Packing halls need a machine that lifts bags out of deep totes and lays them on a belt, beside people and without a fence. The product is a six-axis collaborative robot arm with a suction tool, on a column. Other tools must fit its tool face later. Staff must be able to touch it safely. It must hold its load when the supply fails, and a trapped person must be freed by hand.

The maker is a mid-sized robot builder. It has machining, sheet work, moulding and assembly, and buys castings, forgings, extrusions, composites, printed parts, electronics and drive components from suppliers.

| Target | Value |
|---|---|
| Volume | 3,000 a year |
| Factory cost, without controller | €8,000 at most |
| Payload at the tool face, tool included | 10 kg |
| Reach, shoulder axis to last wrist centre | 1300 mm |
| Bags | up to 3.5 kg, on 0.6 bar of vacuum |
| Totes | 250 mm deep; tool at most 80 mm wide inside |
| Arm alone | 32 kg at most, a two-person lift |
| Travel each way | 300°; elbow 140° |
| Speed | 100°/s at base and shoulder, 160°/s elsewhere |
| Repeatability | ±0.2 mm |
| Mean power | 350 W |
| Environment | IP54, 0 to 50 °C |
| Safety | ISO 10218-1 |
| Base face above the cell's frame | 600 to 800 mm |

It must fit:
- existing stands: four M8 on a 170 mm circle, two 8 mm pins 120 mm apart
- the cell's frame: M12 holes on a 184 mm square
- tools to ISO 9409-1-50-4-M6
- the existing controller: 48 V, 25 A at most, one RS-485 pair
- an 8 mm vacuum hose

---

**1. What the stretched arm asks of its axes**

- Shoulder: stretched out, the tool face is up to 1.33 m away, so 10 kg there is 10 × 9.81 × 1.33 = 130 N m. With the arm's own weight I estimate 251 N m, to be tested.
- Elbow: the same estimate gives 115 N m.
- Wrist: a 3.5 kg bag hangs from a long tool. With its centre 50 mm past the cup it is about 0.55 m from wrist 1. That is 19 N m before the tool's weight.

**2. Limbs side by side, so that the elbow folds**

With both limbs in one plane, tubes of 108 and 86 mm would meet at about ±115°, short of 140°. I set the forearm 127.8 mm beside the upper arm, which leaves 31 mm between the tubes. The elbow then travels ±160° and the other axes ±360°. The offset twists the upper arm, and a closed round tube suits that.

**3. One joint, three sizes**

Each joint holds its own motor, reducer, brake and electronics. One size for all would be simplest, but large reducers in three wrists add 3 × (2.94 − 0.57) = 7.1 kg and bring the arm to 36 kg. Six sizes would split the volume. Three sizes, 150, 116 and 90 mm across, serve both mass and cost.

A planetary reducer with 3 arcminutes of play would move the hand by 1.1 mm at full reach. I take strain wave reducers with crossed roller bearings, ratio 101. At an efficiency of 0.75:

| Joint | Motor gives | Rated / peak | Reducer average / peak |
|---|---|---|---|
| Base, shoulder | 3.6 × 101 × 0.75 = 273 N m | 270 / 330 | 281 / 433 |
| Elbow | 1.7 × 101 × 0.75 = 129 N m | 125 / 150 | 140 / 204 |
| Wrists | 0.5 × 101 × 0.75 = 38 N m | 24 / 56 | 51 / 70 |

**4. Holding without power, yielding before the gear breaks**

A disc brake on each motor would need a strong magnet. Instead a small solenoid pin drops between four spokes of a ring that is pinched between friction washers. In the large joint the ring slips at 2 × 0.25 × 400 N × 20.25 mm = 4.05 N m, which holds 409 N m at the joint. Forced against gear friction it slips at 409 / 0.75 = 545 N m, under the reducer's momentary limit of 841.

At 48 V a 72 ohm coil takes 32 W, so six would use 192 W of the 350. Each gets full voltage for 0.1 s, then 2 W. A knob under each joint's cap frees that joint without power, once the cap is off.

**5. Wires through the middle, hose outside**

Slip rings at six joints would add cost and wear. Fine PTFE-insulated wires run through a tube on each joint's axis and twist with it. In the large joints a full turn over about 0.15 m is roughly 2,400° per metre, so each pole is shared among five thin wires, which carry 5 A each at the controller's limit.

The wrist's tube has a 10 mm bore. An 8 mm hose beside a 2.7 mm wire bundle does not fit, so the hose runs outside in loops, held by straps.

**6. Thin shells that take the slip torque**

- **Arm tubes:** drawn 6063, 3 mm wall. A cast limb with a 4 mm wall would weigh a third more. At the bored end of the upper tube, 108 over 103 mm, 545 N m gives 26 MPa, at most 78 beside the pin holes; 6063-T6 yields at about 170.
- **Link connections:** an outside bolt flange would stand proud all round. A thin lip slides over a spigot and takes radial screws. In the large size 24 M4 at 3 kN, friction 0.14 and 69 mm radius carry about 690 N m, above the 545 that slips. In bending, friction holds about half that; without it the worst countersink would bear 60 MPa, and the T6 castings yield at 185.
- **Seals:** a PTFE ring and a rubber band cover each connection. Bands are narrow at most turning joints, to keep drag low.
- **Caps:** their seam slants, low opposite the side port. This bares the edge of the board and lets a key reach the encoder's set screw.

**7. Feeling contact within the cost**

Six joint torque sensors would strain the cost aim. Torque is worked out from motor current. Two controllers on each board read current and joint angle separately, and either can stop the joint. In the large and medium joints an aluminium block leads the bridge's 5 W into the housing, for work at 50 °C.

**8. A slim tool and a stiff column**

The tool is slender over its last 303 mm and at most 72 mm wide there. Its cup is rated at 125 N, 3.6 times the weight of a 3.5 kg bag.

The column is 150 mm square tube with a 4 mm wall. Under 251 N m it tilts the hand by 0.14 mm; a 100 mm tube would give 0.5 mm.

**Making**

- Housings, elbow bend and base: A356, gravity die cast. The housings and bend use a sand core, which forms crossing cavities without draft or steel slides. At 3,000 to 9,000 of each a year the dies pay, where milling from solid would not. Seats get 1.5 mm of stock.
- Caps in PC-ABS, tool body in ABS, board bushes in PA6: injection moulded.
- Flanges, rear plates, tube ends and tool adapter: 6061-T6, turned, so that the seats run true.
- Cable tubes and arm tubes: drawn 6063-T6, machined at the ends. Circuit boards: FR4, from the electronics supplier.
- Motor shafts: 42CrMo4, turned and ground. Brake rings: 42CrMo4, blanked and hardened.
- Slide rings: turned PTFE. Gaskets: die-cut foam. Heat sinks: sawn extrusion. Tool plate: milled.
- Column: 304 tube and laser-cut plates, welded; the top is ground and drilled afterwards.
- Bought: reducers, frameless motors, bearings, seals, encoders, solenoids, connectors, cup, hose, fittings and the vacuum kit.

**Assembly and service**

1. Fit seal, stator and preload spring into the housing.
2. Build the rotor with its brake aside and lower it in; close with the rear plate.
3. Fit the reducer from the other end, then the output flange with its cable tube.
4. Fit encoders and board. Lock the output encoder's ring last, against a feeler.
5. Bolt the base to the column. Join the modules and the bonded arm tubes from there outward. At each connection plug the wires, drive the screws and cover them with ring and band.
6. Close the caps.
7. Fit tool, straps and hoses.

Each joint's cap gives access to board, plugs and brake knob without parting the arm.

**Check against the brief**

- Volume: dies and moulds suit 3,000 a year; the shop's capacity is to be tested.
- Payload 10 kg: not shown. By estimate, static torque takes 251 of 270 N m at the shoulder and 115 of 125 at the elbow; to be tested. The hardest accelerations at full stretch would ask about 358 N m of the shoulder's 330, so near full stretch the controller must keep them to 70%: 251 + 0.7 × (358 − 251) = 326 N m. That leaves only 1%, so the share must be set anew from weighed links.
- Reach: met, 612 + 572.3 + 115.7 = 1300 mm.
- Bags: the cup's rating covers a straight lift; creased or leaky bags, and bags held with the tool level, are to be tested. Wrist 1 has 5 N m of its rated torque left for the tool and its own links, still to be summed.
- Totes: met, 303 mm deep and 72 mm wide.
- Arm mass: 28.9 kg of 32 by estimate, to be weighed.
- Travel: met by the joints, ±360° and ±160°; the hose's life near the ends is a weak spot, see below. There are no hard stops; the controllers count turns. A joint freed without power can escape the count, so a check at restart must be worked out.
- Speed: met by rating, 120 and 180°/s.
- Repeatability: to be tested. One step of the 18-bit encoder is 0.03 mm at full reach.
- Mean power, IP54, temperature and ISO 10218-1: to be tested.
- Safe touch: not shown. Contact forces, sensed only through gear friction, must be worked out and measured.
- Base height: met, 700 mm.
- Interfaces: met, with M8 on 170 mm, pins 120 mm apart, M12 on 184 mm, M6 on 50 mm, 48 V at up to 25 A, one RS-485 pair and 8 mm hose.
- Freeing a person by hand: missed without a tool. The knob lies behind a cap with three to six screws. Pushing alone takes 545 / 1.33 = 410 N at the hand to make the shoulder slip. Before release, each joint's cap needs a sealed, guarded pull that draws the pin by hand from outside and touches it only while pulled, because the spring that drops the pin gives just 0.4 N. Still to be worked out are its way to the knob between the brake's plug and leads, its seal in three sizes of cap, and the force it needs against a loaded spoke. The model does not yet have these pulls. A helper must hold the arm up first, since a freed shoulder can press down with 251 / 1.33 = 189 N at the hand.
- Holding without power: the shoulder holds 409 N m against an estimated 251, the elbow 184 against 115, a wrist 59 against its rated 24. The joint can turn 0.9° before a spoke meets the pin, 20 mm at the hand, and then slips a little further. Pin pull and spoke impact are to be tested. The bag needs more than brakes: on a bare line the cup loses its vacuum once the pump stops. So a kit for the cell's 8 mm line comes in the box and is fitted beside the pump: a 2 litre reservoir with a check valve toward the pump, and a control valve that keeps the cup open to the reservoir without current. The model does not have this kit. A 3.5 kg bag hangs on 0.6 / 3.6 = 0.17 bar, so 2 × (0.6 − 0.17) = 0.86 litres of air can leak in before it falls. A creased bag still leaks, so how long it hangs is to be tested.
- Cost: not costed. Shared joint sizes, die castings, mouldings and current sensing serve it. The parts list is still to be priced against €8,000.
- Hose: near the ends of full turns it bends and twists too tightly for long life. Cells should not work there in every cycle. Its two straight unions hang free. Before release the loops need more rotary ends or more length, and the unions need clips; so far the model has only the tool's rotary elbow.

design.py (build123d, millimetres) builds the pieces and their assembly, and ends with product, the parts list, where each made piece names the folder of its shop programs. Its other words: bodies: what moves as one, the first standing still; joins: how the copies of a body hold; joints: a tree, each at 0 in the pose drawn; couples: gears, screws, belts and cables; order: each copy with the way it comes from, and how far; show: about six seconds of the product at work; stands: false if it is held, hung or bolted down; mounted: what a wall, door or bench holds; yearly: how many are made in a year; spec: the ratings, loads, sizes and flows of such a product; drives: what moves each axis; tools: tool points with their payload; harnesses: wires and cables with their ends, holds and runs, cut to length; tolerances: datums, sizes and fits that matter, by piece. Part 1 of 4:

FILE: design.py
"""Six-axis collaborative arm, 10 kg and 1300 mm, with a suction tool, on a steel column."""

import functools
import math
from collections import defaultdict, namedtuple
from types import SimpleNamespace

from build123d import *


# ---------------------------------------------------------------- axes
SHOULDER_HEIGHT, UPPER_ARM, FOREARM = 127.3, 612, 572.3
SHOULDER_OFFSET, WRIST_OFFSET, WRIST_STEP, FLANGE_REACH = 176, 163.9, 115.7, 92.2
ELBOW_OFFSET = SHOULDER_OFFSET + WRIST_STEP - WRIST_OFFSET
AXES = ("base", "shoulder", "elbow", "wrist 1", "wrist 2", "wrist 3")
POSE = (-21, 10, -108.2, 14, -4.2, 45)
TRAVEL = (360, 360, 160, 360, 360, 360)  # each way from zero; the elbow module could turn 360 too, but the folded forearm meets the upper arm
RATIO = 101  # sleeve held, rigid ring driven
GEAR_EFFICIENCY, MOTOR_EFFICIENCY, VOLTS = 0.75, 0.9, 48

# ---------------------------------------------------------------- joint modules
# A module lies along z, output at z = 0 and cap at the top; its side port looks along +x.
WALL, STOCK = 4, 1.5  # cast wall and machining stock
RUN_GAP, FIT, BOND, PRESS = 0.5, 0.02, 0.04, 0.01  # gap between links; clearance a side of pilots and of bonded seats; interference of a k5 journal
LIP_SHOULDER, LIP_EDGE, SUNK = 3, 1.5, 0.2  # a spigot's stop; metal left beyond a countersink; how far its head lies under the round face
REBATE, BAND_WALL, BAND_GRIP, RING_SHOWS = 1.6, 0.8, 0.2, 2.5  # room for slide ring and band; width of the ring left bare at a tube's end
BASE_BAND, JOINT_BAND = 6, 2.5  # width of the band at the first axis, and at the five others
SEAL_LAND, SEAL_LAP = 2, 1.8  # the land on the next link, and how far the slide ring lies on it
SEAM_RISE, BLEND = 3, 0.5  # seam above the port; width of the blend at the sides, in radii
GASKET, GASKET_GAP = 3, 2  # closed-cell foam, free and squeezed
CAP_WALL, CAP_BEAD, CAP_SKIRT = 2.2, 1, 1.2
CAP_POCKET_D, CAP_BOSS_D, CAP_SCREW_GRIP, CAP_SCREW_LENGTHS = 6.6, 7, 5.5, (8, 12, 16, 30)
CAP_LUG, CAP_LUG_DROP, CAP_LUG_STOCK, PILLAR_FLATS = 9, 4, 1, 7
GEAR_SCREWS, OUTPUT_SCREWS = 12, 16
SEAL_WIDTH, SEAL_STOP, SEAL_RELIEF, BULKHEAD, PRELOAD_GAP = 4, 1.5, 0.1, 4, 1
LEAD_ANGLE, RIB, PLATE, PLATE_SPIGOT, PLATE_LIP, PLATE_SCREW = -25, 8, 4, 1.5, 1.5, (4, 10)
STUD_NOTCH, STUD_ROOM = 16, 1  # width and depth of the notches in the rear plate's seat that keep the standoffs' studs off it
SLOTS, POLES, AIR_GAP = 18, 20, 0.6
SPOKES, SPOKE_TIP, SPOKE_CORNER, WASHER, SHIM, LINING_FRICTION = 4, 2.5, 1, 1, 0.5, 0.25
SOLENOID_D, SOLENOID_LENGTH, SOLENOID_NOSE, SOLENOID_OHMS = 14, 12, 5, 72
BRAKE_PIN_D, PLUNGER_D, BRAKE_STEM_D, BRAKE_STROKE, BRAKE_KNOB_D, BRAKE_KNOB_Z = 4, 7, 2.5, 3, 5, 28
DISC, DISC_HUB, ENCODER_GAP, ENCODER_RING, SET_SCREW = 0.6, 3, 1.2, 3, 2
CHIP_HEIGHT, RING_GAP, RISER = 1, 0.5, (5, 10, 3.2)  # the riser brings the optical reader to 1.5 from its disc
TUBE_STEP, TUBE_END_ROOM = 2.5, 1.5  # free way under the output encoder's ring, and beyond the cable tube's end
SINK_WIDTH, SINK_FOOT, SINK_LEDGE, SINK_SCREW, SINK_SCREW_AT, SINK_FLOOR = 20, (-46, -28), (-19.5, 2.5), (3, 10), (5.5, -34), 5
GAP_PAD, GAP_PAD_ROOM = 2, 1.6  # free and squeezed
BOARD, TIE_HOLE, TUBE_BEARING, BUSH_WALL, BUSH_GAP, BUSH_PEG_D, BUSH_PEG_ANGLES = 1.6, 3.2, 4, 2.4, 0.5, 1.6, (50, 130)

# Motor, shaft, brake and board: one set for base, shoulder and elbow, one for the wrist
# tube: bore, outside, turned ends. snap: a snap ring's thickness and width, and its groove's depth.
# sockets: middle and turn. ties: middle, heading of the wires away from their plug, and pitch of the tie's two holes.
BIG = SimpleNamespace(
    name="Large", tube=(18, 22, 20), tube_press=0.05, tube_bearing=27, bore=24, nose_seal=(30, 37), cam_seat=35, cam_flat=16.5, seal=(40, 47), front=(40, 52, 7), rear=(30, 42, 7), snap=(1.5, 2.3, 0.6),
    stator=85, stator_bore=63, rotor_bore=51, winding=5.5, rim=2.2, lead_notch=15,
    brake_seat=35, brake_flat=16.3, washer=46, clip=1.5, groove=1, clip_edge=3.3, star=2, star_tip=38, spoke=8, spoke_root=10, pin_at=36,
    plate_r=52, plate_screw_at=47.5, plate_screw_angles=(45, 135, 225, 315), recess=48, plate_boss=54, nose_boss=29, hub=6,
    snap_edge=1.5, encoder_seat=28, disc=52, ring=36, set_screw_angle=157,
    board_r=51, board_flat=44, standoff=19, standoff_at=44.5, standoff_angles=(70, 170, 290), wire="AWG16",
    sockets={"J1": (-32.5, -17, 0), "J2": (-5, 27, 270), "J3": (25, -19, 270), "J4": (25, 6, 90), "J5": (26, -6, 0), "J6": (-20, 9, 90), "J7": (17, 14, 0)},
    ties={"J1": (-30, 19, 75, 10), "J2": (31, 20, -35, 10)})
LITTLE = SimpleNamespace(
    name="Small", tube=(10, 13, 12), tube_press=0.04, tube_bearing=18, bore=13.8, nose_seal=(16, 22), cam_seat=18, cam_flat=8.4, seal=(20, 26), front=(20, 32, 7), rear=(17, 26, 5), snap=(1.2, 1.75, 0.4),
    stator=60, stator_bore=43, rotor_bore=33, winding=4.5, rim=1.8, lead_notch=11,
    brake_seat=20, brake_flat=9.2, washer=27, clip=1.2, groove=0.5, clip_edge=2.9, star=1.5, star_tip=26.5, spoke=5.5, spoke_root=6, pin_at=24.5,
    plate_r=39.5, plate_screw_at=34, plate_screw_angles=(60, 180, 300), recess=28, plate_boss=33, nose_boss=19.5, hub=3.5,
    snap_edge=1, encoder_seat=16, disc=33, ring=23, set_screw_angle=140,
    board_r=39, board_flat=34, standoff=15, standoff_at=35, standoff_angles=(90, 205, 325), wire="AWG22",
    sockets={"J1": (-23.2, -13, 90), "J2": (1, 20, 270), "J3": (18.5, -10, 0), "J4": (16, 6, 90), "J6": (-16, -4.5, 90), "J7": (7.4, 29, 0)},
    ties={"J1": (-22, 11, 70, 7), "J2": (25, 14, -35, 8)})


def module(**sizes):
    """A module's sizes, with the levels of its parts stacked up from the output."""
    m = SimpleNamespace(**sizes)
    c = m.core
    m.start = m.lip + RUN_GAP
    m.land_r, m.land_top = m.r - REBATE, m.start + SEAL_LAND
    m.ring_width = m.start + SEAL_LAP
    m.tube_band = m.ring_width - RING_SHOWS
    m.gear_seat = m.lip + m.gear_length
    m.gear_face = m.lip + m.spline_width + 0.5
    m.gear_grip = m.gear_screw[1] - (m.gear_seat - m.gear_face)  # 2.7 diameters or more
    m.floor = m.gear_seat + BULKHEAD
    m.front_z = m.floor - c.front[2]
    m.preload_z = m.front_z - PRELOAD_GAP
    m.seal_z = m.preload_z - SEAL_STOP - SEAL_WIDTH
    m.cam_z = (m.lip + 5, m.lip + m.spline_width + 1)
    m.stator_z = m.floor + 1 + c.winding
    m.brake_z = m.stator_z + m.stack + c.winding
    m.spring_z = m.brake_z - m.brake_spring[1]
    m.clip_z = m.brake_z + 2 * WASHER + c.star + SHIM
    m.rear_z = m.clip_z + c.clip + c.clip_edge
    m.rear_top = m.rear_z + c.rear[2]
    m.disc_z = m.rear_top + c.snap[0] + c.snap_edge
    m.ring_z = m.disc_z + DISC_HUB + DISC + ENCODER_GAP
    m.board_z = m.ring_z + ENCODER_RING + RING_GAP + CHIP_HEIGHT
    m.board_top = m.board_z + BOARD
    m.plate_top = m.board_z - c.standoff
    m.plate_z = m.plate_top - PLATE
    m.seam_slope, m.top_slope = (math.tan(math.radians(a)) for a in (m.seam_angle, m.top_angle))
    m.seam_z = m.port_z + m.r + SEAM_RISE - m.r * m.seam_slope
    return m


# rated is what motor and gear give without end, peak the limit that the drive keeps to for seconds.
# gear_torques: the gear's limits for average, repeated peak and momentary torque. amps: rms, at the motor's rated torque; at full speed each winding makes 41 V.
# motor_grams: stack with the copper in its slots, winding heads, rotor.
# brake_spring: newtons, fitted height, free height. The brake rings slip at 4.05, 1.82 and 0.59 N m, which holds 409, 184 and 59 N m at the joint.
# A link that is forced has the gear's friction against it too, and slips at 545, 245 and 79 N m: two thirds of the momentary limit at most.
# band: flat length at rest of the rubber ring that seals a connection; it sits 11% longer.
LARGE = module(
    name="Large", core=BIG, r=75, port_z=92.3, port_x=SHOULDER_OFFSET - 92.3, crotch=4.4, lip=10, spigot=69, link_screw=(4, 10), link_screws=24, link_pin=(4, 10), band=210,
    seam_angle=18, top_angle=5, top=175, cap_taper=3, cap_screw_at=64, cap_screw_angles=(30, 90, 150, 210, 270, 330), pillar=0, cap_pad=None,
    gear=32, gear_r=71, gear_length=44, teeth_r=41, spline_r=55, spline_width=17, roller=4, gear_grams=2940, gear_torques=(281, 433, 841),
    gear_screw=(5, 40), gear_screw_at=66, out_screw=(5, 12), out_screw_at=49,
    stack=35, motor_torque=3.6, motor_grams=(553, 105, 283), amps=15, rated=270, peak=330, speed=120, brake_spring=(400, 3.5, 6.5))
MEDIUM = module(
    name="Medium", core=BIG, r=58, port_z=69.2, port_x=62, crotch=0.3, lip=10, spigot=52, link_screw=(4, 10), link_screws=20, link_pin=(4, 10), band=160,
    seam_angle=17, top_angle=6, top=135.5, cap_taper=3.5, cap_screw_at=BIG.plate_screw_at, cap_screw_angles=BIG.plate_screw_angles, pillar=30, cap_pad=None,
    gear=25, gear_r=55, gear_length=37, teeth_r=32, spline_r=42.5, spline_width=14, roller=3, gear_grams=1310, gear_torques=(140, 204, 369),
    gear_screw=(4, 35), gear_screw_at=51, out_screw=(4, 12), out_screw_at=37.5,
    stack=16, motor_torque=1.7, motor_grams=(272, 105, 144), amps=11, rated=125, peak=150, speed=180, brake_spring=(180, 2.5, 5.5))
SMALL = module(
    name="Small", core=LITTLE, r=45, port_z=58.7, port_x=WRIST_STEP - 58.7, crotch=2.8, lip=8, spigot=40, link_screw=(3, 8), link_screws=8, link_pin=(3, 8), band=125,
    seam_angle=21, top_angle=4, top=113, cap_taper=3.5, cap_screw_at=LITTLE.plate_screw_at, cap_screw_angles=LITTLE.plate_screw_angles, pillar=27, cap_pad=(16, 17),
    gear=17, gear_r=40, gear_length=32.5, teeth_r=22, spline_r=30, spline_width=12, roller=2.5, gear_grams=570, gear_torques=(51, 70, 143),
    gear_screw=(3, 30), gear_screw_at=37, out_screw=(3, 10), out_screw_at=26,
    stack=10, motor_torque=0.5, motor_grams=(93, 45, 54), amps=3.2, rated=24, peak=56, speed=180, brake_spring=(100, 1.5, 3))
MODULES = (LARGE, LARGE, MEDIUM, SMALL, SMALL, SMALL)

# ---------------------------------------------------------------- base, tubes, tool flange
BASE_HEIGHT, BASE_FLOOR, BASE_DRAFT = SHOULDER_HEIGHT - LARGE.port_z, 4, 1.5
BASE_BOLT_AT, BASE_LUG_R, BASE_LUG_HEIGHT, SPOT_FACE, BASE_PIN_AT = 85, 10, 14.5, 1.2, 60
BASE_PIN_D, PIN_PLAY, TIE_MOUNT_AT = 8, 0.03, (22, -34)  # a pin is tight in one piece and slides into the other
INLET_AT, INLET_Z, INLET_SCREW_PITCH, HOOD_LENGTH = 76, 18, 30, 71  # size 3A rectangular connector
INLET_PINS = {"GND": "1", "+48V": "2", "BUS_A": "4", "BUS_B": "5", "PE": "8"}  # its contacts 1 to 3 are for power, 4 to 7 for signals
BEND_PORT_Z = ELBOW_OFFSET - MEDIUM.port_z
BEND_DROP = MEDIUM.port_z - BEND_PORT_Z  # the bend takes the medium cap, this much lower
BEND_LUG_Z = MEDIUM.plate_top - BEND_DROP
UPPER_TUBE_D, FORE_TUBE_D = 108, 86
TUBE_WALL, TUBE_SKIM, TUBE_LAP = 3, 0.5, 25  # the ends are bored true for the bond
FOOT_TOP, FOOT_BORE, FOOT_SCREWS, FOOT_SCREW_AT, FOOT_SCREW_SUNK = 16.5, 50, 12, 63, 3
UPPER_HEAD_TOP, FORE_ROOT_TOP, FORE_HEAD_TOP = 14.5, 18, 11.5  # where the tubes begin, from each port's face
UPPER_TUBE_LENGTH = UPPER_ARM - LARGE.port_x - FOOT_TOP - MEDIUM.port_x - UPPER_HEAD_TOP
FORE_TUBE_LENGTH = FOREARM - MEDIUM.port_x - FORE_ROOT_TOP - SMALL.port_x - FORE_HEAD_TOP
TIE_MOUNT, TIE_MOUNT_HEIGHT, TIE_MOUNT_IN = (8, 25), 5, 55  # one in the base and one inside each end of a tube
UPPER_PINS, FORE_PINS, TUBE_PIN_IN = (90, 270), (0,), 9  # angles of the flush pins at each end of a tube, which clock its foot and head and back up the bond
FLANGE_LENGTH = FLANGE_REACH - SMALL.port_z
FLANGE_BOSS, FLANGE_BOSS_HEIGHT, FLANGE_RECESS, FLANGE_CIRCLE = 63, 6.5, 31.5, 50  # ISO 9409-1-50-4-M6
FLANGE_ROOM, TOOL_BOARD, TOOL_BOARD_POST, TOOL_BOARD_SCREW_AT = 19, 70, 3, 25
TOOL_TRUNK_SOCKET, TOOL_BUS_SOCKET, TOOL_TIE = (24, 12, 270), (16.5, 4, 90), (22, -11, 245, 7)  # as on the drive boards
SOCKET_FLAT, SOCKET_Z, SOCKET_FLAT_HEIGHT = 43, -12, 16

# ---------------------------------------------------------------- suction tool: z runs from the flange face to the cup
ADAPTER_D, ADAPTER_BACK, ADAPTER_FRONT = 86, 6, 4
TOOL_HUB_D, TOOL_PLATE_Z = 80, (10, 20)
TOOL_PIN, TOOL_PIN_DEPTH = (6, 16), 7  # it passes the adapter and clocks the plate
EAR_AT, EAR_R, LOBE_AT, LOBE_R, TOOL_PLATE_AT, TOOL_PLATE_R = -98, 19, 57, 43, -4, 50
COLLAR_CENTRE, COLLAR_LONG, COLLAR_WIDE, COLLAR_RIM = 23, 77, 46, 32
COLLAR_BULGE, COLLAR_WIDEST, TOOL_FILLET = 1, 28, 1.5
NECK_Z, NECK_R, STEM_Z, STEM_R, TIP_Z, TIP_R, TOOL_WALL = 92, 29.5, 292, 26, 338, 17, 3
TOOL_SCREWS = ((-41, 0), (-26, 27), (-26, -27), (71, 21), (71, -21))
TOOL_GASKET, TOOL_GASKET_GAP, TOOL_STOP_R, TOOL_BOSS_R = 2, 1.4, 4.2, 7  # closed-cell foam, free and squeezed; the bosses' stops pass through it
SLEEVE_BORE, SLEEVE_D, SLEEVE_HEAD = 4.4, 6, (8.5, 1)  # brass sleeves take the screws' preload past the plastic
INSERT_D, INSERT_TIP_D, INSERT_LENGTH = 17, 16.5, 13
TOOL_SCREW_Z, FITTING_AT, SENSOR_AT = 26, (62, 0), (48, -28)
G_QUARTER = (13.16, 1.337)  # G1/4 pipe thread
CUP_D, CUP_HEIGHT, CUP_WIDEST, CUP_CROWN_D, CUP_WAIST_D, CUP_WALL = 72, 33, 20, 26, 46, 3  # the cushion of the bellows
CUP_NIPPLE, CUP_STUB, CUP_LIP_D, CUP_LIP_HEIGHT = 16, 14, 56, 8
HOSE_D, UNION_D, UNION_LENGTH = 8, 16, 44
SWIVEL_FOOT, SWIVEL_HEIGHT, SWIVEL_REACH, SWIVEL_D, SWIVEL_TURN = 8, 17, 22, 14, -22  # the hose's rotary elbow on the tool plate
CELL_CABLE_D = 6
CABLE_D, FERRITE_LENGTH, HOSE_TIE_TURN, HOSE_LOOP = 10, 34, 17, Pos(0, 10.5, 0) * Rot(0, 75, 0)  # the robot cable, and where the hose crosses it
STRAP_WIDTH, UPPER_STRAPS, FORE_STRAPS, FORE_UNION, HOSE_STANDOFF = 12, (148, 506), (146, 430), 347, 10
LAST_STRAP_TURN, HOLDER_SWIVEL = -25, -25  # the last holder aims the hose over the wrist
HOSE_ELBOW_LEG, HOSE_ELBOW_GRIP, HOSE_ELBOW_TURN = 26, 15, 46  # an elbow union parts the loop of the base from that of the shoulder
CLIP_FOOT, CLIP_WIDTH, CLIP_WALL, CLIP_HEIGHT, CLIP_AT, CLIP_RISE, CLIP_TURN = (26, 24), 8, 1.5, 12, 52, 10, 5  # its clip behind the base joint

# ---------------------------------------------------------------- column
COLUMN, COLUMN_CORNER = 150, 8
COLUMN_HEIGHT, COLUMN_WALL, FOOT_PLATE, FOOT_THICKNESS, FOOT_BOLT_AT = 700, 4, 220, 10, 92
TOP_PLATE, TOP_PLATE_SHIFT, TOP_THICKNESS, BASE_PIN_DEPTH = (152, 164), 6, 14.5, 9
LUG, LUG_THICKNESS, LUG_AT = (42, 30), 4, (-65, COLUMN_HEIGHT - 157)
# A tray's hoops curl like a G. Across it, x runs from the closed side to the hook, which looks away from the column's middle.
TRAY_WIDTH, TRAY_DEPTH, TRAY_ROOM, TRAY_CURL, TRAY_HOOK, TRAY_FLARE, TRAY_BEND, TRAY_WIRE = 40, 38, 28, 22, 28, 2, 7, 2.5
TRAY_PITCH, TRAY_HOOPS, TRAY_TOP, TRAYS_AT = 80, 6, COLUMN_HEIGHT - 232, (-26, 49)
TRAY_BACK_WIRES, TRAY_SIDE_WIRE, TRAY_FRONT_WIRES = (7, 30), 16, (6, 20)
TRAY_CLAMP, TRAY_CLAMP_LEVELS, TRAY_SCREW, TRAY_SCREW_OFFSETS = (17, 12, 4), (TRAY_TOP - 29, TRAY_TOP - 29 - 4 * TRAY_PITCH), (3, 8), (-8, -4)  # the screws, from the wire that each clip holds

PITCH = {2: 0.4, 3: 0.5, 4: 0.7, 5: 0.8, 6: 1, 8: 1.25}
CAP_HEAD = {2: (3.8, 1.5), 3: (5.5, 2.5), 4: (7, 3), 5: (8.5, 4), 6: (10, 5), 8: (13, 6)}  # head and key
PEGS = {"Micro-Fit 4": (3, [(0, 1.7)]), "Micro-Fit 10": (3, [(3.85, 1.7), (-3.85, 1.7)]),
        "Nano-Fit 4": (1.7, [(3.7, 1.25), (3.7, -1.25)]), "Nano-Fit 6": (1.7, [(3.7, 2.5), (3.7, -2.5)])}  # holes for a socket's pegs, from its middle
UP = (Align.CENTER, Align.CENTER, Align.MIN)
FLIP = Rot(180, 0, 0)
QUARTER_ROUND = [1, math.sqrt(0.5), 1]  # weights that make a Bezier curve a quarter ellipse

# ================================================================ features
Bore = namedtuple("Bore", "at d depth thread thread_depth pitch sink counterbore reamed", defaults=(0, 0, 0, 0, None, False))


def tapped(at, thread, length, through=False, pitch=None):
    pitch = pitch or PITCH[thread]
    return Bore(at, round(thread - pitch, 1), length + (0 if through else 2 * pitch), thread, length, pitch)


def clearance(at, thread, length, **more):
    return Bore(at, {3: 3.4, 4: 4.5, 5: 5.5, 6: 6.6}[thread], length, **more)


def evenly(count, half_step=False):
    return [(k + half_step / 2) * 360 / count for k in range(count)]


def on_face(radius, z, angles, down=False):
    return [Rot(0, 0, a) * Pos(radius, 0, z) * (FLIP if down else Location()) for a in angles]


def on_rim(radius, z, count):
    return [Rot(0, 0, a) * Pos(radius, 0, z) * Rot(0, 90, 0) for a in evenly(count, True)]


def broken(profile):
    """Corners (r, z) or (r, z, chamfer) as plain corners."""
    corners = []
    for before, corner, after in zip(profile[-1:] + profile[:-1], profile, profile[1:] + profile[:1]):
        if len(corner) == 2:
            corners.append(corner)
            continue
        for other in (before, after):
            share = corner[2] / math.dist(corner[:2], other[:2])
            corners.append(tuple(corner[i] + (other[i] - corner[i]) * share for i in (0, 1)))
    return corners


def turned(profile, cast=False):
    """In a casting the third number of a corner is a radius."""
    with BuildPart() as part:
        with BuildSketch(Plane.XZ) as section:
            with BuildLine():
                Polyline(*([corner[:2] for corner in profile] if cast else broken(profile)), close=True)
            make_face()
            for r, z, radius in (corner for corner in profile if cast and len(corner) == 3):
                fillet(section.vertices().sort_by_distance((r, z, 0))[0], radius)
        revolve(axis=Axis.Z)
    return part.part


def ring_profile(inner, outer, length, edge=0):
    return [(d / 2, z, edge)[:3 if edge else 2] for d, z in ((inner, 0), (outer, 0), (outer, length), (inner, length))]


def ring(inner, outer, length, edge=0):
    return turned(ring_profile(inner, outer, length, edge))


@functools.cache
def bore_shape(d, depth, thread, thread_depth, sink, counterbore):
    mouth = (thread or d) / 2
    if counterbore:
        top = [(counterbore[0] / 2, 0.5), (counterbore[0] / 2, -counterbore[1]), (mouth, -counterbore[1])]
    else:
        top = [(sink / 2 + 0.1, 0.5), (sink / 2 + 0.1, 0.1), (mouth, mouth - sink / 2)] if sink else [(mouth, 0.5)]
    bottom = [(mouth, -thread_depth), (d / 2, -thread_depth), (d / 2, -depth)] if 0 < thread_depth < depth else [(mouth, -depth)]
    return turned([(0, 0.5), *top, *bottom, (0, -depth - 0.3 * d)])


def drilled(shape, bores):
    tools = [b.at * bore_shape(b.d, b.depth, b.thread, b.thread_depth, b.sink, b.counterbore) for b in bores]
    with BuildPart() as part:
        add(shape)
        add(tools, mode=Mode.SUBTRACT)
    return part.part


def quarter(hoops, along, across):
    """A quarter of the surface that runs from the first hoop to the last, drawn toward those between. A hoop is a centre and two half axes."""
    poles = [[c + u * along, c + u * along + v * across, c + v * across] for c, u, v in hoops]
    return Face.make_bezier_surface(poles, [QUARTER_ROUND] * len(hoops))


def hoop(r, z, slope=0, wide=None, centre=0):
    return Vector(centre, 0, z), Vector(0, wide or r, 0), Vector(r, 0, r * slope)


def sculpted(first, *spans):
    """A solid from the first hoop on; each span lists its guiding hoops and the hoop at which it ends."""
    faces, last = [], first
    for span in spans:
        faces += [quarter([last, *span], a, b) for a in (1, -1) for b in (1, -1)]
        last = span[-1]
    for c, u, v in (first, last):
        rim = [Edge.make_bezier(c + u * a, c + u * a + v * b, c + v * b, weights=QUARTER_ROUND) for a, b in ((1, 1), (-1, 1), (-1, -1), (1, -1))]
        faces.append(Face(Wire(rim)))
    return Solid(Shell(faces)).fix()


def tee(r, bottom, port_z, port_end, top, crotch, reach):
    """Barrel and side port of one diameter; their blend is narrow in the crotch and wide at the sides."""
    across, side, faces = Vector(0, r, 0), BLEND * r, []
    for way, end, run in ((1, top, SEAM_RISE - 1), (-1, bottom, crotch)):
        hoops = [(Vector(port_end, 0, port_z), across, Vector(0, 0, way * r)),
                 (Vector(side, 0, port_z), across, Vector(r + reach - side, 0, way * r)),
                 (Vector(0, 0, port_z), across, Vector(r, 0, way * r)),
                 (Vector(0, 0, port_z + way * side), across, Vector(r, 0, way * (r + run - side))),
                 (Vector(0, 0, end), across, Vector(r, 0, 0))]
        faces += [quarter(span, half, 1) for half in (1, -1) for span in (hoops[:2], hoops[1:4], hoops[3:])]
    for y in (r, -r):
        tip, middle, high, low = (side, y, port_z), (0, y, port_z), (0, y, port_z + side), (0, y, port_z - side)
        faces.append(Face(Wire([Edge.make_bezier(tip, middle, high), Edge.make_line(high, low), Edge.make_bezier(low, middle, tip)])))
    faces.append(Face.extrude(Edge.make_three_point_arc((0, r, bottom), (-r, 0, bottom), (0, -r, bottom)), (0, 0, top - bottom)))
    faces += [Face(Wire.make_circle(r, end)) for end in (Plane.XY.offset(bottom), Plane.XY.offset(top), Plane((port_end, 0, port_z), (0, 1, 0), (1, 0, 0)))]
    return Solid(Shell(faces)).fix()


# ================================================================ connections
# A link's thin lip slides over the next spigot and takes a ring of radial screws, under the slide ring and band.
# Without friction the worst countersink would bear 60 MPa. The alloy yields at 90 as cast, and at 185 in the T6 temper in which the castings are ordered.
# A pin in the spigot runs into a slot in the lip and clocks the two links
def port(m, drop=0):
    return Pos(m.port_x, 0, m.port_z - drop) * Rot(0, 90, 0)


def link_screw_places(m, radius):
    return on_rim(radius, m.lip - LIP_EDGE - m.link_screw[0] - SUNK, m.link_screws)


def link_pin_place(m, radius):
    return Rot(0, 0, 360 / m.link_screws) * Pos(radius, 0, m.lip - m.link_pin[0]) * Rot(0, 90, 0)


def link_pin_slot(m):
    d = m.link_pin[0]
    with BuildPart() as slot:
        with Locations(link_pin_place(m, m.spigot - 1) * Pos(d / 2 + RUN_GAP, 0)):
            Box(m.lip, d + 2 * FIT, m.r - m.spigot + 1, align=(Align.MAX, Align.CENTER, Align.MIN))
    return slot.part


def lip_cut(m):
    inner, end, slot = m.spigot + FIT, m.lip + 2 * STOCK, link_pin_slot(m)
    round_lip = turned([(0, 0), (inner, 0), (inner, m.lip, 0.5), (m.land_r, m.lip), (m.land_r, 0), (m.r + 2, 0), (m.r + 2, end), (0, end)])
    with BuildPart() as cut:
        add([round_lip, slot])
    return cut.part


def countersunk(at, thread, length):
    return clearance(at, thread, length, sink=2 * thread + 2 * SUNK)


def lip_bores(m, frame=Location()):
    return [countersunk(frame * at, m.link_screw[0], m.r - m.spigot) for at in link_screw_places(m, m.land_r)]


def spigot_bores(m, wall=None):
    (thread, length), (d, pin), lip = m.link_screw, m.link_pin, m.land_r - SUNK - m.spigot
    grip = length - lip + 1.5 * PITCH[thread] + 0.1
    return [*[tapped(at, thread, wall + 1.5 if wall else grip, bool(wall)) for at in link_screw_places(m, m.spigot)],
            Bore(link_pin_place(m, m.spigot), d, (wall or pin - lip) + 1, reamed=True)]


def slide_ring_profile(m, band_width):
    """It covers the screws and bridges the gap between two links, and the band closes it onto both. Slit with a knife at fitting; drawn closed"""
    seat, step = m.r - BAND_WALL, m.ring_width - band_width
    return [(m.land_r, 0), (m.r, 0), (m.r, step), (seat, step), (seat, m.ring_width), (m.land_r, m.ring_width)]


def band(m, width):
    """A flat rubber ring, as it sits stretched on the slide ring."""
    return ring(2 * (m.r - BAND_WALL - BAND_GRIP), 2 * m.r, width)


# ================================================================ housings and caps
def seam(m, lift=0):
    return Plane((0, 0, m.seam_z + lift), x_dir=(1, 0, m.seam_slope), z_dir=(-m.seam_slope, 0, 1))


def tee_blank(m, bottom, drop=0):
    skin = tee(m.r, bottom, m.port_z - drop, m.port_x + m.lip + STOCK, m.top, m.crotch, m.port_x - m.r - 0.5)
    with BuildPart() as blank:
        add(skin)
        split(bisect_by=seam(m, STOCK - drop), keep=Keep.BOTTOM)
    return blank.part


def housing_blank(m):
    return tee_blank(m, m.start - STOCK)


def cap_seats(m):
    """Where the cap's bosses stand: on steel pillars that are screwed into the ribs, or on lugs in the wall just under the seam"""
    places = on_face(m.cap_screw_at, 0, m.cap_screw_angles)
    return [at * Pos(0, 0, m.plate_top + m.pillar if m.pillar else round(m.seam_z + at.position.X * m.seam_slope - CAP_LUG_DROP)) for at in places]


def lug_bore(at, thread):
    """Spot faced and tapped through."""
    return tapped(at * Pos(0, 0, CAP_LUG_STOCK), thread, CAP_LUG + 1.5, True)._replace(counterbore=(CAP_LUG + 1, CAP_LUG_STOCK))


def lugs(places):
    """Each runs from its screw along x into the wall."""
    with BuildPart() as lug:
        with BuildSketch(Plane.XY.offset(CAP_LUG_STOCK)):
            with Locations((1.5 * CAP_LUG, 0)):
                SlotOverall(4 * CAP_LUG, CAP_LUG)
        extrude(amount=-CAP_LUG)
    return [at * lug.part for at in places]


def housing_room(m, beyond=15):
    """What the core leaves free: gear pocket, motor pot, the wire room round it and the side port"""
    c = m.core
    pot, inner, neck = c.stator / 2 + WALL, m.r - WALL, c.seal[1] / 2 - 2.5
    ledge, brim = m.gear_seat + m.gear_grip + m.gear_screw[0] + 1, m.plate_z + STOCK
    ledge_r = m.gear_screw_at - m.gear_screw[0] - 1
    trough = [(pot, m.floor, 2), (ledge_r, m.floor, 2), (ledge_r, ledge, 1)] if ledge_r - pot > 8 else [(pot, ledge, 1.6)]
    barrel = turned([(0, m.start - beyond), (m.gear_r - STOCK, m.start - beyond), (m.gear_r - STOCK, m.gear_seat - STOCK, 2), (c.nose_boss + STOCK, m.gear_seat - STOCK, 2),
                     (c.nose_boss + STOCK, m.seal_z - STOCK), (neck, m.seal_z - STOCK), (neck, m.floor + STOCK), (c.stator / 2 - c.rim - 1, m.floor + STOCK, 2),
                     (c.stator / 2 - c.rim - 1, m.stator_z + STOCK), (c.stator / 2 - STOCK, m.stator_z + 2 * STOCK), (c.stator / 2 - STOCK, brim), (pot, brim),
                     *trough, (inner, ledge), (inner, m.top + beyond), (0, m.top + beyond)], cast=True)
    cap_lugs = [] if m.pillar else lugs(cap_seats(m))
    with BuildPart() as room:
        with BuildSketch(Plane.YZ):
            with Locations((0, m.port_z)):
                Circle(m.spigot - LIP_SHOULDER)
        extrude(amount=m.port_x + m.lip + beyond)
        Cylinder(m.r, ledge, align=UP, mode=Mode.SUBTRACT)  # the gear pocket's wall stands in the port
        Cylinder(pot + 2, brim + 2, align=UP, mode=Mode.SUBTRACT)
        add(barrel)
        with BuildSketch(Plane.XY.offset(m.gear_seat)):  # ribs for the rear plate's screws
            for angle in c.plate_screw_angles:
                end = inner + RIB / 2 + 1 if math.cos(math.radians(angle)) < 0 else c.plate_screw_at + RIB / 2
                with Locations(Rot(0, 0, angle) * Pos((pot - 4 + end) / 2, 0)):
                    SlotOverall(end - pot + 4, RIB)
        extrude(amount=brim - m.gear_seat, mode=Mode.SUBTRACT)
        with Locations(Rot(0, 0, LEAD_ANGLE) * Pos(pot - 3, 0, m.stator_z + m.stack)):  # notch for the motor's leads
            Box(10, c.lead_notch, 20, align=UP)
        for lug in cap_lugs:
            add(lug, mode=Mode.SUBTRACT)
    return room.part


def housing_seats(m):
    """The machined outline along the axis, from the gear's side to the rear plate's"""
    c = m.core
    stop, top = c.seal[1] / 2 - 0.7, m.plate_z + 2 * STOCK
    return [(0, 0), (m.land_r + 10, 0), (m.land_r + 10, m.land_top), (m.land_r, m.land_top), (m.land_r, m.start),
            (m.gear_r + FIT, m.start, 0.5), (m.gear_r + FIT, m.gear_seat), (c.nose_boss, m.gear_seat), (c.nose_boss, m.seal_z),
            (c.seal[1] / 2, m.seal_z, 0.5), (c.seal[1] / 2, m.seal_z + SEAL_WIDTH), (stop, m.seal_z + SEAL_WIDTH), (stop, m.preload_z), (c.front[1] / 2, m.preload_z),
            (c.front[1] / 2, m.floor, 0.5), (c.stator / 2 - c.rim + 1, m.floor), (c.stator / 2 - c.rim + 1, m.stator_z), (c.stator / 2 + FIT, m.stator_z),
            (c.stator / 2 + FIT, m.plate_z, 0.5), (c.plate_r + 0.4, m.plate_z), (c.plate_r + 0.4, top), (0, top)]


def housing_bores(m):
    c, thread = m.core, m.gear_screw[0]
    grip = m.gear_grip + 1.5 * PITCH[thread] + 0.1
    return [*[tapped(at, thread, grip) for at in on_face(m.gear_screw_at, m.gear_seat, evenly(GEAR_SCREWS), True)],
            *[tapped(at, PLATE_SCREW[0], 7.2) for at in on_face(c.plate_screw_at, m.plate_z, c.plate_screw_angles)],
            *[lug_bore(at, 3) for at in cap_seats(m) if not m.pillar], *lip_bores(m, port(m))]


def stud_notch_places(m):
    """On each notch's floor, in the middle of its outer round end."""
    return on_face(m.core.plate_r - STUD_NOTCH / 2, m.plate_z - STUD_ROOM, m.core.standoff_angles)


def housing(m):
    blank, cuts = housing_blank(m), [housing_room(m), turned(housing_seats(m)), port(m) * lip_cut(m)]
    with BuildPart() as part:
        add(blank)
        split(bisect_by=seam(m), keep=Keep.BOTTOM)
        for cut in cuts:
            add(cut, mode=Mode.SUBTRACT)
        with BuildSketch(*[Plane(at) for at in stud_notch_places(m)]):
            SlotCenterPoint((-STUD_NOTCH / 2, 0), (0, 0), STUD_NOTCH)
        extrude(amount=STUD_ROOM + STOCK, mode=Mode.SUBTRACT)
    return drilled(part.part, housing_bores(m))


def bend_blank():
    return tee_blank(MEDIUM, -MEDIUM.lip - STOCK, BEND_DROP)


def bend_pillar_places():
    return on_face(MEDIUM.cap_screw_at, BEND_LUG_Z, MEDIUM.cap_screw_angles)


def bend_room(beyond=15):
    m = MEDIUM
    mouth, inner = m.spigot - LIP_SHOULDER, m.r - WALL
    barrel = turned([(0, -m.lip - beyond), (mouth, -m.lip - beyond), (mouth, 3), (inner, 8), (inner, m.top + beyond), (0, m.top + beyond)])
    pillar_lugs = lugs([Pos(at.position) * Rot(0, 0, math.copysign(90, at.position.Y)) for at in bend_pillar_places()])
    with BuildPart() as room:
        add(barrel)
        with BuildSketch(Plane.YZ):
            with Locations((0, BEND_PORT_Z)):
                Circle(mouth)
        extrude(amount=m.port_x + m.lip + beyond)
        add(pillar_lugs, mode=Mode.SUBTRACT)
    return room.part


def bend_bores():
    return [*[lug_bore(at, PLATE_SCREW[0]) for at in bend_pillar_places()], *lip_bores(MEDIUM, FLIP), *lip_bores(MEDIUM, port(MEDIUM, BEND_DROP))]


def make_elbow_bend():
    blank, cuts = bend_blank(), [bend_room(), FLIP * lip_cut(MEDIUM), port(MEDIUM, BEND_DROP) * lip_cut(MEDIUM)]
    with BuildPart() as part:
        add(blank)
        split(bisect_by=seam(MEDIUM, -BEND_DROP), keep=Keep.BOTTOM)
        for cut in cuts:
            add(cut, mode=Mode.SUBTRACT)
    return drilled(part.part, bend_bores())


def cap_dome(m, wall=0):
    """The cap's outside, or with a wall its inside: a beaded rim on the slanted seam, and a crown that leans less."""
    rim, r, top = m.seam_z + GASKET_GAP - CAP_SKIRT, m.r - wall, m.top - wall
    shoulder = [hoop(r - m.cap_taper / 2 - 0.5, top - 6 + wall / 2, m.top_slope), hoop(r - m.cap_taper, top - 1.6, m.top_slope), hoop(m.r - 15, top - 0.8, m.top_slope)]
    crown = [hoop(m.r - 25, top, m.top_slope), hoop(m.r / 5, top, m.top_slope)]
    foot = hoop(r - 0.4, rim + 4 - wall / 2, m.seam_slope)
    if wall:  # the gasket lies in a rebate behind the skirt
        mouth, *rebate = ([hoop(radius, rim + lift, m.seam_slope)] for radius, lift in ((m.r + 0.2, -1), (m.r, CAP_SKIRT), (r - 0.3, CAP_SKIRT)))
        return sculpted(*mouth, *rebate, [foot], shoulder, crown)
    bead = r + CAP_BEAD
    return sculpted(hoop(bead, rim, m.seam_slope), [hoop(bead - 0.1, rim + 2.2, m.seam_slope)], [hoop(bead - 0.2, rim + 3.4, m.seam_slope), foot], shoulder, crown)


def cap_outside(m):
    """The wrist caps have a shallow pad above the rim on their tall side."""
    dome = cap_dome(m)
    if not m.cap_pad:
        return dome
    (width, height), low = m.cap_pad, m.seam_z + GASKET_GAP + 1 - m.r * m.seam_slope
    skin = turned([(0, low), (m.r + 0.5, low), (m.r - 1.2, low + height, 0.3), (0, low + height)])
    with BuildPart() as part:
        with BuildSketch(Plane.XY.offset(low)):
            with Locations((-m.r, 0)):
                Rectangle(8, width)
        extrude(amount=height + 1, taper=2)
        add(skin, mode=Mode.INTERSECT)
        add(dome)
    return part.part


def cap_screws(m):
    """Place of the head and length of each screw: the longest whose head stays under the crown."""
    screws = []
    for seat in cap_seats(m):
        tip = seat * Pos(0, 0, -CAP_SCREW_GRIP)
        room = m.top + tip.position.X * m.top_slope - 4.5 - tip.position.Z
        length = max(n for n in CAP_SCREW_LENGTHS if n <= room)
        screws.append((tip * Pos(0, 0, length), length))
    return screws


def cap_tools(m):
    """The bosses inside the cap, and the screws' pockets and holes."""
    bosses, pockets = [], []
    for at, length in cap_screws(m):
        foot, pocket, post, crown = CAP_SCREW_GRIP - length, CAP_POCKET_D / 2, CAP_BOSS_D / 2, 26
        stem = [(post - 0.3, foot), (post, -2), (pocket + 1.4, -2)] if foot < -3 else [(pocket + 1.4, foot)]
        bosses.append(at * turned([(0, foot), *stem, (pocket + 1.9, crown), (0, crown)]))
        pockets.append(at * turned([(0, foot), (1.6, foot), (1.85, 0), (pocket, 0), (pocket + 0.5, crown), (0, crown)]))
    return bosses, pockets


def cap(m):
    outside, inside, (bosses, pockets) = cap_outside(m), cap_dome(m, CAP_WALL), cap_tools(m)
    feet = [boss.split(seam(m, GASKET_GAP + 1), Keep.BOTTOM) for boss in bosses]  # where the seam is high, the bosses reach down past it
    with BuildPart() as part:
        add(outside)
        with BuildPart(mode=Mode.SUBTRACT):
            add(inside)
            add(bosses, mode=Mode.SUBTRACT)
        for foot in filter(None, feet):
            add(foot)
        add(pockets, mode=Mode.SUBTRACT)
    return part.part


def cap_gasket(m):
    stretch = math.hypot(1, m.seam_slope)
    with BuildPart() as part:
        with BuildSketch():
            Ellipse((m.r - 0.2) * stretch, m.r - 0.2)
            Ellipse((m.r - WALL) * stretch, m.r - WALL, mode=Mode.SUBTRACT)
        extrude(amount=GASKET)
    return part.part


# ================================================================ inside a module
def output_flange_profile(m):
    c = m.core
    bore, seat, hub, seal, pilot = c.tube[0] / 2, c.tube[2] / 2, c.tube[2] / 2 + 4, c.nose_seal[1] / 2, m.spline_r + FIT
    return [(bore, -c.hub, 0.8), (hub, -c.hub, 0.5), (hub, 0), (m.spigot, 0, 0.5), (m.spigot, m.lip, 0.3), (pilot + 2.5, m.lip), (pilot + 2.5, m.lip + 2), (pilot, m.lip + 2, 0.5),
            (pilot, m.lip), (seal, m.lip, 0.5), (seal, m.lip - SEAL_WIDTH), (seat, m.lip - SEAL_WIDTH, 0.4), (seat, 1.5 - c.hub), (bore, 1.5 - c.hub)]


def output_screw_places(m, z):
    return on_face(m.out_screw_at, z, evenly(OUTPUT_SCREWS, True), True)


def output_flange_bores(m):
    thread = m.out_screw[0]
    return [*[clearance(at, thread, m.lip + 0.5, counterbore=(CAP_HEAD[thread][0] + 1, thread + 0.4)) for at in output_screw_places(m, 0)], *spigot_bores(m)]


def output_flange(m):
    return drilled(turned(output_flange_profile(m)), output_flange_bores(m))


def cable_tube_profile(m):
    """Pressed into the output flange, H7/s6. On its other end the encoder ring and a bearing slide to their places."""
    c = m.core
    bore, outer, tight, free = (d / 2 for d in (*c.tube[:2], c.tube[2] + c.tube_press, c.tube[2] - FIT))
    start, neck, step, end = 1.5 - c.hub, m.lip - SEAL_WIDTH + 0.3, m.ring_z - TUBE_STEP, m.board_top + BUSH_GAP + TUBE_BEARING
    return [(bore, start, 0.3), (tight, start, 0.3), (tight, neck), (outer, neck), (outer, step), (free, step), (free, end, 0.3), (bore, end, 0.3)]


def motor_shaft_journals(m):
    """Ground diameters, each with start and end. The motor seal's land lies under the journal, so that the front bearing passes it freely."""
    c = m.core
    return [(c.nose_seal[0], m.lip - SEAL_WIDTH + 0.6, m.lip + 0.8), (c.cam_seat - FIT, m.lip + 0.8, m.cam_z[1]), (c.seal[0] - SEAL_RELIEF, m.cam_z[1], m.preload_z),
            (c.front[0] + PRESS, m.preload_z, m.floor), (c.rear[0] + PRESS, m.rear_z, m.disc_z)]


def motor_shaft_profile(m, stock=0):
    c, journals = m.core, motor_shaft_journals(m)
    nose, cam, land, front, rear = (d / 2 + stock for d, _, _ in journals)
    rotor, brake, seat, collar = (d / 2 for d in (c.rotor_bore - BOND, c.brake_seat, c.encoder_seat - FIT, c.front[0] + 3.4))
    start, end = journals[0][1], m.disc_z + DISC_HUB + DISC
    return [(c.bore / 2, start), (nose, start, 0.5), (nose, m.lip + 0.8), (cam, m.lip + 0.8, 0.4), (cam, m.cam_z[1]), (land, m.cam_z[1], 0.4), (land, m.preload_z), (front, m.preload_z),
            (front, m.floor), (collar, m.floor), (collar, m.stator_z - 3), (rotor + 1.5, m.stator_z - 3), (rotor + 1.5, m.stator_z - 1), (rotor, m.stator_z - 1), (rotor, m.spring_z, 0.5),
            (brake, m.spring_z), (brake, m.rear_z, 0.3), (rear, m.rear_z), (rear, m.disc_z, 0.2), (seat, m.disc_z), (seat, end, 0.3), (c.bore / 2, end)]


def motor_shaft_grooves(m):
    """For two DIN 471 circlips and the rear bearing's snap ring: root diameter, start and width."""
    c = m.core
    return [(c.cam_seat - 2 * c.groove, m.cam_z[0] - c.clip, c.clip + 0.1), (c.brake_seat - 2 * c.groove, m.clip_z - 0.1, c.clip + 0.1), (c.rear[0] - 2 * c.snap[2], m.rear_top - 0.1, c.snap[0] + 0.1)]


def motor_shaft_flats(m):
    """They drive the cam and the friction washers: height over the axis, start and end."""
    return [(m.core.cam_flat, m.lip, m.cam_z[1]), (m.core.brake_flat, m.spring_z, m.rear_z)]


def motor_shaft(m):
    c, blank = m.core, turned(motor_shaft_profile(m))
    grooves = [Pos(0, 0, z) * ring(root, root + 6, width) for root, z, width in motor_shaft_grooves(m)]
    with BuildPart() as part:
        add(blank)
        add(grooves, mode=Mode.SUBTRACT)
        for flat, start, end in motor_shaft_flats(m):
            with Locations((flat, 0, start)):
                Box(4, c.brake_seat, end - start, align=(Align.MIN, Align.CENTER, Align.MIN), mode=Mode.SUBTRACT)
    return part.part


def rear_plate_profile(m):
    """The rear bearing locates the shaft both ways: its outer ring lies between the plate's lip and a snap ring."""
    c = m.core
    top, mouth, lip = (z - m.plate_z for z in (m.plate_top, m.rear_z - c.snap[0] - 1.2, m.rear_top))
    seat, boss = c.rear[1] / 2, lip + PLATE_LIP
    return [(c.recess / 2, -PLATE_SPIGOT), (c.stator / 2, -PLATE_SPIGOT, 0.4), (c.stator / 2, 0), (c.plate_r, 0, 0.3), (c.plate_r, top, 0.5), (c.plate_boss / 2, top),
            (c.plate_boss / 2, boss, 0.5), (seat - 2, boss), (seat - 2, lip), (seat, lip), (seat, mouth, 0.3), (c.recess / 2, mouth)]


def rear_plate_groove(m):
    """Root diameter, start and width."""
    c = m.core
    return c.rear[1] + 2 * c.snap[2], m.rear_z - c.snap[0] - m.plate_z, c.snap[0] + 0.1


def rear_plate_bores(m):
    c, top = m.core, m.plate_top - m.plate_z
    through = top + PLATE_SPIGOT + 1.5
    return [*[clearance(at, PLATE_SCREW[0], top + 0.5) for at in on_face(c.plate_screw_at, top, c.plate_screw_angles)],
            *[tapped(at, 3, through, True) for at in on_face(c.standoff_at, top, c.standoff_angles)],
            *[tapped(at, SINK_SCREW[0], through, True) for at in sink_screw_places(top) if c is BIG],
            tapped(Pos(c.pin_at, 0, top), 8, through, True, 1)]


def rear_plate(m):
    root, z, width = rear_plate_groove(m)
    blank, groove = turned(rear_plate_profile(m)), Pos(0, 0, z) * ring(root - 6, root, width)
    with BuildPart() as part:
        add(blank)
        add(groove, mode=Mode.SUBTRACT)
    return drilled(part.part, rear_plate_bores(m))


SINK_HEIGHT = BIG.standoff - GAP_PAD_ROOM
SINK_SECTION = [(SINK_FOOT[0], 0), (SINK_FOOT[1], 0), (SINK_FOOT[1], SINK_HEIGHT - SINK_LEDGE[1]), (SINK_LEDGE[0], SINK_HEIGHT - SINK_LEDGE[1]),
                (SINK_LEDGE[0], SINK_HEIGHT), (SINK_FOOT[0], SINK_HEIGHT)]


def sink_screw_places(z):
    return [Pos(side * SINK_SCREW_AT[0], SINK_SCREW_AT[1], z) for side in (1, -1)]

def sink_bores():
    return [clearance(at, SINK_SCREW[0], SINK_HEIGHT + 0.5, counterbore=(6, SINK_HEIGHT - SINK_FLOOR)) for at in sink_screw_places(SINK_HEIGHT)]


def make_heat_sink():
    """It leads the bridge's 5 W from the gap pad under the board into the rear plate and the housing. Its ledge reaches over the encoder disc."""
    with BuildPart() as part:
        with BuildSketch(Plane.YZ):
            Polygon(*SINK_SECTION, align=None)
        extrude(amount=SINK_WIDTH / 2, both=True)
    return drilled(part.part, sink_bores())


def make_gap_pad():
    with BuildPart() as part:
        with Locations((0, SINK_FOOT[0])):
            Box(SINK_WIDTH, SINK_LEDGE[0] - SINK_FOOT[0], GAP_PAD, align=(Align.CENTER, Align.MIN, Align.MIN))
    return part.part


def brake_ring(c):
    """The spokes taper from wide, round roots, so that they spring evenly when one strikes the pin at full speed."""
    with BuildPart() as part:
        with BuildSketch() as outline:
            Circle(c.washer / 2)
            root = SPOKE_TIP + (c.spoke - SPOKE_TIP) * (2 * c.star_tip - c.brake_seat) / (2 * c.star_tip - c.washer)
            with PolarLocations(0, SPOKES):
                Polygon((c.brake_seat / 2, -root / 2), (c.star_tip, -SPOKE_TIP / 2), (c.star_tip, SPOKE_TIP / 2), (c.brake_seat / 2, root / 2), align=None)
            fillet(outline.vertices().sort_by_distance((0, 0, 0))[:2 * SPOKES], c.spoke_root)
            fillet(outline.vertices().sort_by_distance((0, 0, 0))[-2 * SPOKES:], SPOKE_CORNER)
            Circle(c.brake_seat / 2 + 0.1, mode=Mode.SUBTRACT)
        extrude(amount=c.star)
    return part.part


def friction_washer(c):
    with BuildPart() as part:
        with BuildSketch():
            Circle(c.washer / 2)
            Circle(c.brake_seat / 2 + 0.1, mode=Mode.SUBTRACT)
            with Locations((c.brake_flat + 0.1, 0)):
                Rectangle(2, c.brake_seat / 2, align=(Align.MIN, Align.CENTER))
        extrude(amount=WASHER)
    return part.part


def tie_place(x, y, heading, pitch=0, z=0):
    return Pos(x, y, z) * Rot(0, 0, heading)


def tie_holes(ties):
    return [tie_place(*tie) * Pos(0, side * tie[3] / 2) for tie in ties for side in (1, -1)]


def bush_peg_places(c):
    return on_face((c.tube_bearing + BUSH_WALL) / 2, 0, BUSH_PEG_ANGLES)


def drive_board(c):
    with BuildPart() as part:
        with BuildSketch():
            Circle(c.board_r)
            with Locations((c.board_flat, 0)):  # the wires' way to the side port
                Rectangle(c.board_r, 2 * c.board_r, align=(Align.MIN, Align.CENTER), mode=Mode.SUBTRACT)
            with Locations((c.pin_at + 10, 0)):  # for the brake's knob and leads
                SlotCenterToCenter(20, BRAKE_KNOB_D + 2, mode=Mode.SUBTRACT)
            with Locations(*on_face(c.plate_screw_at, 0, c.plate_screw_angles)):
                Circle(PILLAR_FLATS / 2 + 1.5, mode=Mode.SUBTRACT)
                Rectangle(10, PILLAR_FLATS + 3, align=(Align.MIN, Align.CENTER), mode=Mode.SUBTRACT)
            Circle(c.tube[2] / 2 + RUN_GAP, mode=Mode.SUBTRACT)
            for places, d in ((on_face(c.standoff_at, 0, c.standoff_angles), 3.2), (tie_holes(c.ties.values()), TIE_HOLE), (bush_peg_places(c), BUSH_PEG_D)):
                with Locations(*places):
                    Circle(d / 2, mode=Mode.SUBTRACT)
        extrude(amount=BOARD)
    return part.part


def pegged(board, *sockets):
    return drilled(board, [Bore(Pos(x, y, BOARD) * Rot(0, 0, turn) * Pos(*peg), PEGS[kind][0], BOARD + 1) for kind, (x, y, turn) in sockets for peg in PEGS[kind][1]])


def board_bush_solids(c):
    """Outside, inside, pegs and mouth. The bush holds the cable tube's bearing, which centres the readers, and leads the twisting wires over a round edge."""
    bore, seat, shoulder, peg = c.tube[0] / 2, c.tube_bearing / 2 + BOND, BUSH_GAP + TUBE_BEARING, BUSH_PEG_D / 2 - BOND
    roof, top = shoulder + TUBE_END_ROOM, shoulder + TUBE_END_ROOM + BUSH_WALL - BUSH_GAP
    pin = turned([(0, 0.2 - BOARD), (peg, 0.2 - BOARD, 0.3), (peg, 0), (0, 0)])
    return (turned([(0, 0), (seat + BUSH_WALL, 0), (seat + BUSH_WALL - 0.2, top, 2), (0, top)], cast=True),
            turned([(0, 0), (seat + 0.3, 0), (seat, 0.3), (seat, shoulder), (seat - 0.8, shoulder), (seat - 0.8, roof), (0, roof)]),
            [at * pin for at in bush_peg_places(c)],
            [turned([(0, roof), (bore, roof), (bore + 0.05, top, 1.5), (bore + 2, top), (bore + 2, top + 1), (0, top + 1)], cast=True)])


def board_bush(c):
    outside, inside, pegs, mouth = board_bush_solids(c)
    with BuildPart() as part:
        add([outside, *pegs])
        add([inside, *mouth], mode=Mode.SUBTRACT)
    return part.part


def reader_places(c):
    """Under the board: the optical reader over the motor's disc, and a magnetic one for each controller over the output's ring."""
    track = c.ring / 2 - 1.5
    return (2 - c.disc / 2, 0), (track, 0), (0, track)


def make_reader_riser():
    with BuildPart() as part:
        Box(*RISER, align=UP)
    return part.part


def gear_screw_bores(m):
    return [clearance(at, m.gear_screw[0], m.gear_length) for at in on_face(m.gear_screw_at, m.gear_seat, evenly(GEAR_SCREWS))]


def flexspline(m):
    outer, inner, seat, rim = m.teeth_r, m.teeth_r - 0.6, m.gear_seat, m.spline_r + 2
    return drilled(turned([(inner, m.lip + 3), (outer, m.lip + 3), (outer, seat - 1.4), (rim, seat - 1.4), (rim, seat - 3), (m.gear_r, seat - 3), (m.gear_r, seat, 0.5),
                           (rim, seat), (rim, seat - 0.8), (inner, seat - 0.8)]), gear_screw_bores(m))


def raceway(m, play):
    r, middle = m.spline_r + 1 + play, (m.lip + m.spline_width + m.gear_seat - 4) / 2
    return r, [(r, middle - m.roller), (r + m.roller, middle), (r, middle + m.roller)]


def roller_outer_ring(m):
    (r, vee), front, back = raceway(m, 0.05), m.gear_face, m.gear_seat - 3
    return drilled(turned([(r, front), *vee, (r, back), (m.gear_r, back), (m.gear_r, front)]), gear_screw_bores(m))


def roller_inner_ring(m):
    (r, vee), front, back = raceway(m, -0.05), m.lip + m.spline_width, m.gear_seat - 4
    return turned([(r, front), *vee, (r, back), (m.teeth_r + 1.5, back), (m.teeth_r + 1.5, front)])


def circular_spline(m):
    blank = Pos(0, 0, m.lip) * ring(2 * m.teeth_r + 0.3, 2 * m.spline_r, m.spline_width, 0.5)
    return drilled(blank, [Bore(at, m.out_screw[0], 9) for at in output_screw_places(m, m.lip)])


def wave_generator(m):
    c, (front, back), r = m.core, m.cam_z, m.teeth_r - 0.7
    races = [Pos(0, 0, z) * ring(1.56 * r, 1.86 * r, 1.5) for z in (front, back - 1.5)]
    with BuildPart() as part:
        with BuildSketch(Plane.XY.offset(front)):
            Circle(r)
            Circle(c.cam_seat / 2, mode=Mode.SUBTRACT)
            with Locations((c.cam_flat + FIT, 0)):
                Rectangle(2, c.cam_seat / 2, align=(Align.MIN, Align.CENTER))
        extrude(amount=back - front)
        add(races, mode=Mode.SUBTRACT)
    return part.part


# Frameless motor, bought as a kit
def stator(m):
    c = m.core
    with BuildPart() as part:
        with BuildSketch():
            Circle(c.stator / 2)
            Circle(c.stator_bore / 2, mode=Mode.SUBTRACT)
            with PolarLocations(c.stator_bore / 2, SLOTS):
                Rectangle(4, 1.5, mode=Mode.SUBTRACT)
        extrude(amount=m.stack)
    return part.part


def windings(m):
    c = m.core
    heads = [Pos(0, 0, z) * ring(c.stator_bore + 2.6, c.stator - 2 * c.rim, c.winding, 1) for z in (-c.winding, m.stack)]
    with BuildPart() as part:
        add(heads)
        with Locations((0, 0, -c.winding), (0, 0, m.stack + c.winding)):
            with PolarLocations((c.stator + c.stator_bore) / 4, SLOTS):
                Box(14, 1, c.winding, mode=Mode.SUBTRACT)
    return part.part


def magnet_rotor(m):
    c = m.core
    with BuildPart() as part:
        with BuildSketch(Plane.XY.offset(-1)):
            Circle(c.stator_bore / 2 - AIR_GAP)
            Circle(c.rotor_bore / 2, mode=Mode.SUBTRACT)
            with PolarLocations(c.stator_bore / 2 - AIR_GAP, POLES):
                Rectangle(4, 0.6, mode=Mode.SUBTRACT)
        extrude(amount=m.stack + 2)
    return part.part


def inner_ring(bore, outside, width):
    land, middle = bore / 2 + 0.16 * (outside - bore), width / 2
    return turned([(bore / 2, 0, 0.3), (land, 0), (land, middle - 1.5), (land - 0.6, middle), (land, middle + 1.5), (land, width), (bore / 2, width, 0.3)])


def outer_ring(bore, outside, width):
    inner, land = (bore / 2 + share * (outside - bore) / 2 for share in (0.34, 0.68))
    return turned([(inner, 0.4), (land, 0.4), (land, 0), (outside / 2, 0, 0.3), (outside / 2, width, 0.3), (land, width), (land, width - 0.4), (inner, width - 0.4),
                   (inner, width / 2 + 1.5), (inner - 0.6, width / 2), (inner, width / 2 - 1.5)])


def lip_seal(shaft, outside):
    a, b = shaft / 2 - 0.1, outside / 2 + 0.1  # lip and rubber jacket are drawn into what they press on
    return turned([(a + 0.4, 0), (b, 0, 0.3), (b, SEAL_WIDTH), (b - 1, SEAL_WIDTH), (b - 1, 1), (a + 1.2, 1), (a + 1, SEAL_WIDTH - 0.6), (a, SEAL_WIDTH - 0.6), (a, SEAL_WIDTH - 1.6)])


def circlip(shaft, c):
    inner, width, lug = shaft / 2 - c.groove, 0.09 * shaft + 0.8, 0.1 * shaft + 2
    with BuildPart() as part:
        with BuildSketch():
            with Locations((0, 0.2 * width)):
                Circle(inner + 0.8 * width)
            Rectangle(3 * lug, inner + lug, align=(Align.CENTER, Align.MAX))
            Circle(inner + lug, mode=Mode.INTERSECT)
            Circle(inner, mode=Mode.SUBTRACT)
            Rectangle(lug, shaft, align=(Align.CENTER, Align.MAX), mode=Mode.SUBTRACT)
        extrude(amount=c.clip)
    return part.part


def snap_ring(bore, c):
    thickness, width, _ = c.snap
    with BuildPart() as part:
        with BuildSketch():
            Circle(bore / 2 + width)
            Circle(bore / 2, mode=Mode.SUBTRACT)
            Rectangle(bore / 6, bore, align=(Align.CENTER, Align.MAX), mode=Mode.SUBTRACT)
        extrude(amount=thickness)
    return part.part


def wave_washer(bore, outside, height):
    strip = round(height / 7, 1)
    with BuildPart() as part:
        for angle in map(math.radians, evenly(32)[1:]):
            with BuildSketch(Plane((0, 0, 0), x_dir=(math.cos(angle), math.sin(angle), 0), z_dir=(math.sin(angle), -math.cos(angle), 0))):
                with Locations(((bore + outside) / 4, (height + (height - strip) * math.sin(4 * angle)) / 2)):
                    Rectangle((outside - bore) / 2, strip)
        loft()
    return part.part


def make_brake_solenoid():
    guide, chamber, stem = (d / 2 + 0.03 for d in (BRAKE_PIN_D, PLUNGER_D, BRAKE_STEM_D))
    return turned([(guide, -SOLENOID_NOSE), (4, -SOLENOID_NOSE, 0.5), (4, 0), (SOLENOID_D / 2, 0), (SOLENOID_D / 2, SOLENOID_LENGTH, 0.5), (stem, SOLENOID_LENGTH),
                   (stem, SOLENOID_LENGTH - 1), (chamber, SOLENOID_LENGTH - 1), (chamber, 4 - BRAKE_STROKE), (guide, 4 - BRAKE_STROKE)])


def make_brake_pin():
    """With the cap off, a pull on the knob above the board frees the joint without power."""
    tip, back, (r, plunger, stem, knob) = -SOLENOID_NOSE - 0.8, SOLENOID_LENGTH - 1, (d / 2 for d in (BRAKE_PIN_D, PLUNGER_D, BRAKE_STEM_D, BRAKE_KNOB_D))
    return turned([(0, tip), (r, tip, 0.3), (r, 4), (plunger, 4), (plunger, back), (stem, back), (stem, BRAKE_KNOB_Z - 2), (knob, BRAKE_KNOB_Z - 2), (knob, BRAKE_KNOB_Z, 0.5), (0, BRAKE_KNOB_Z)])
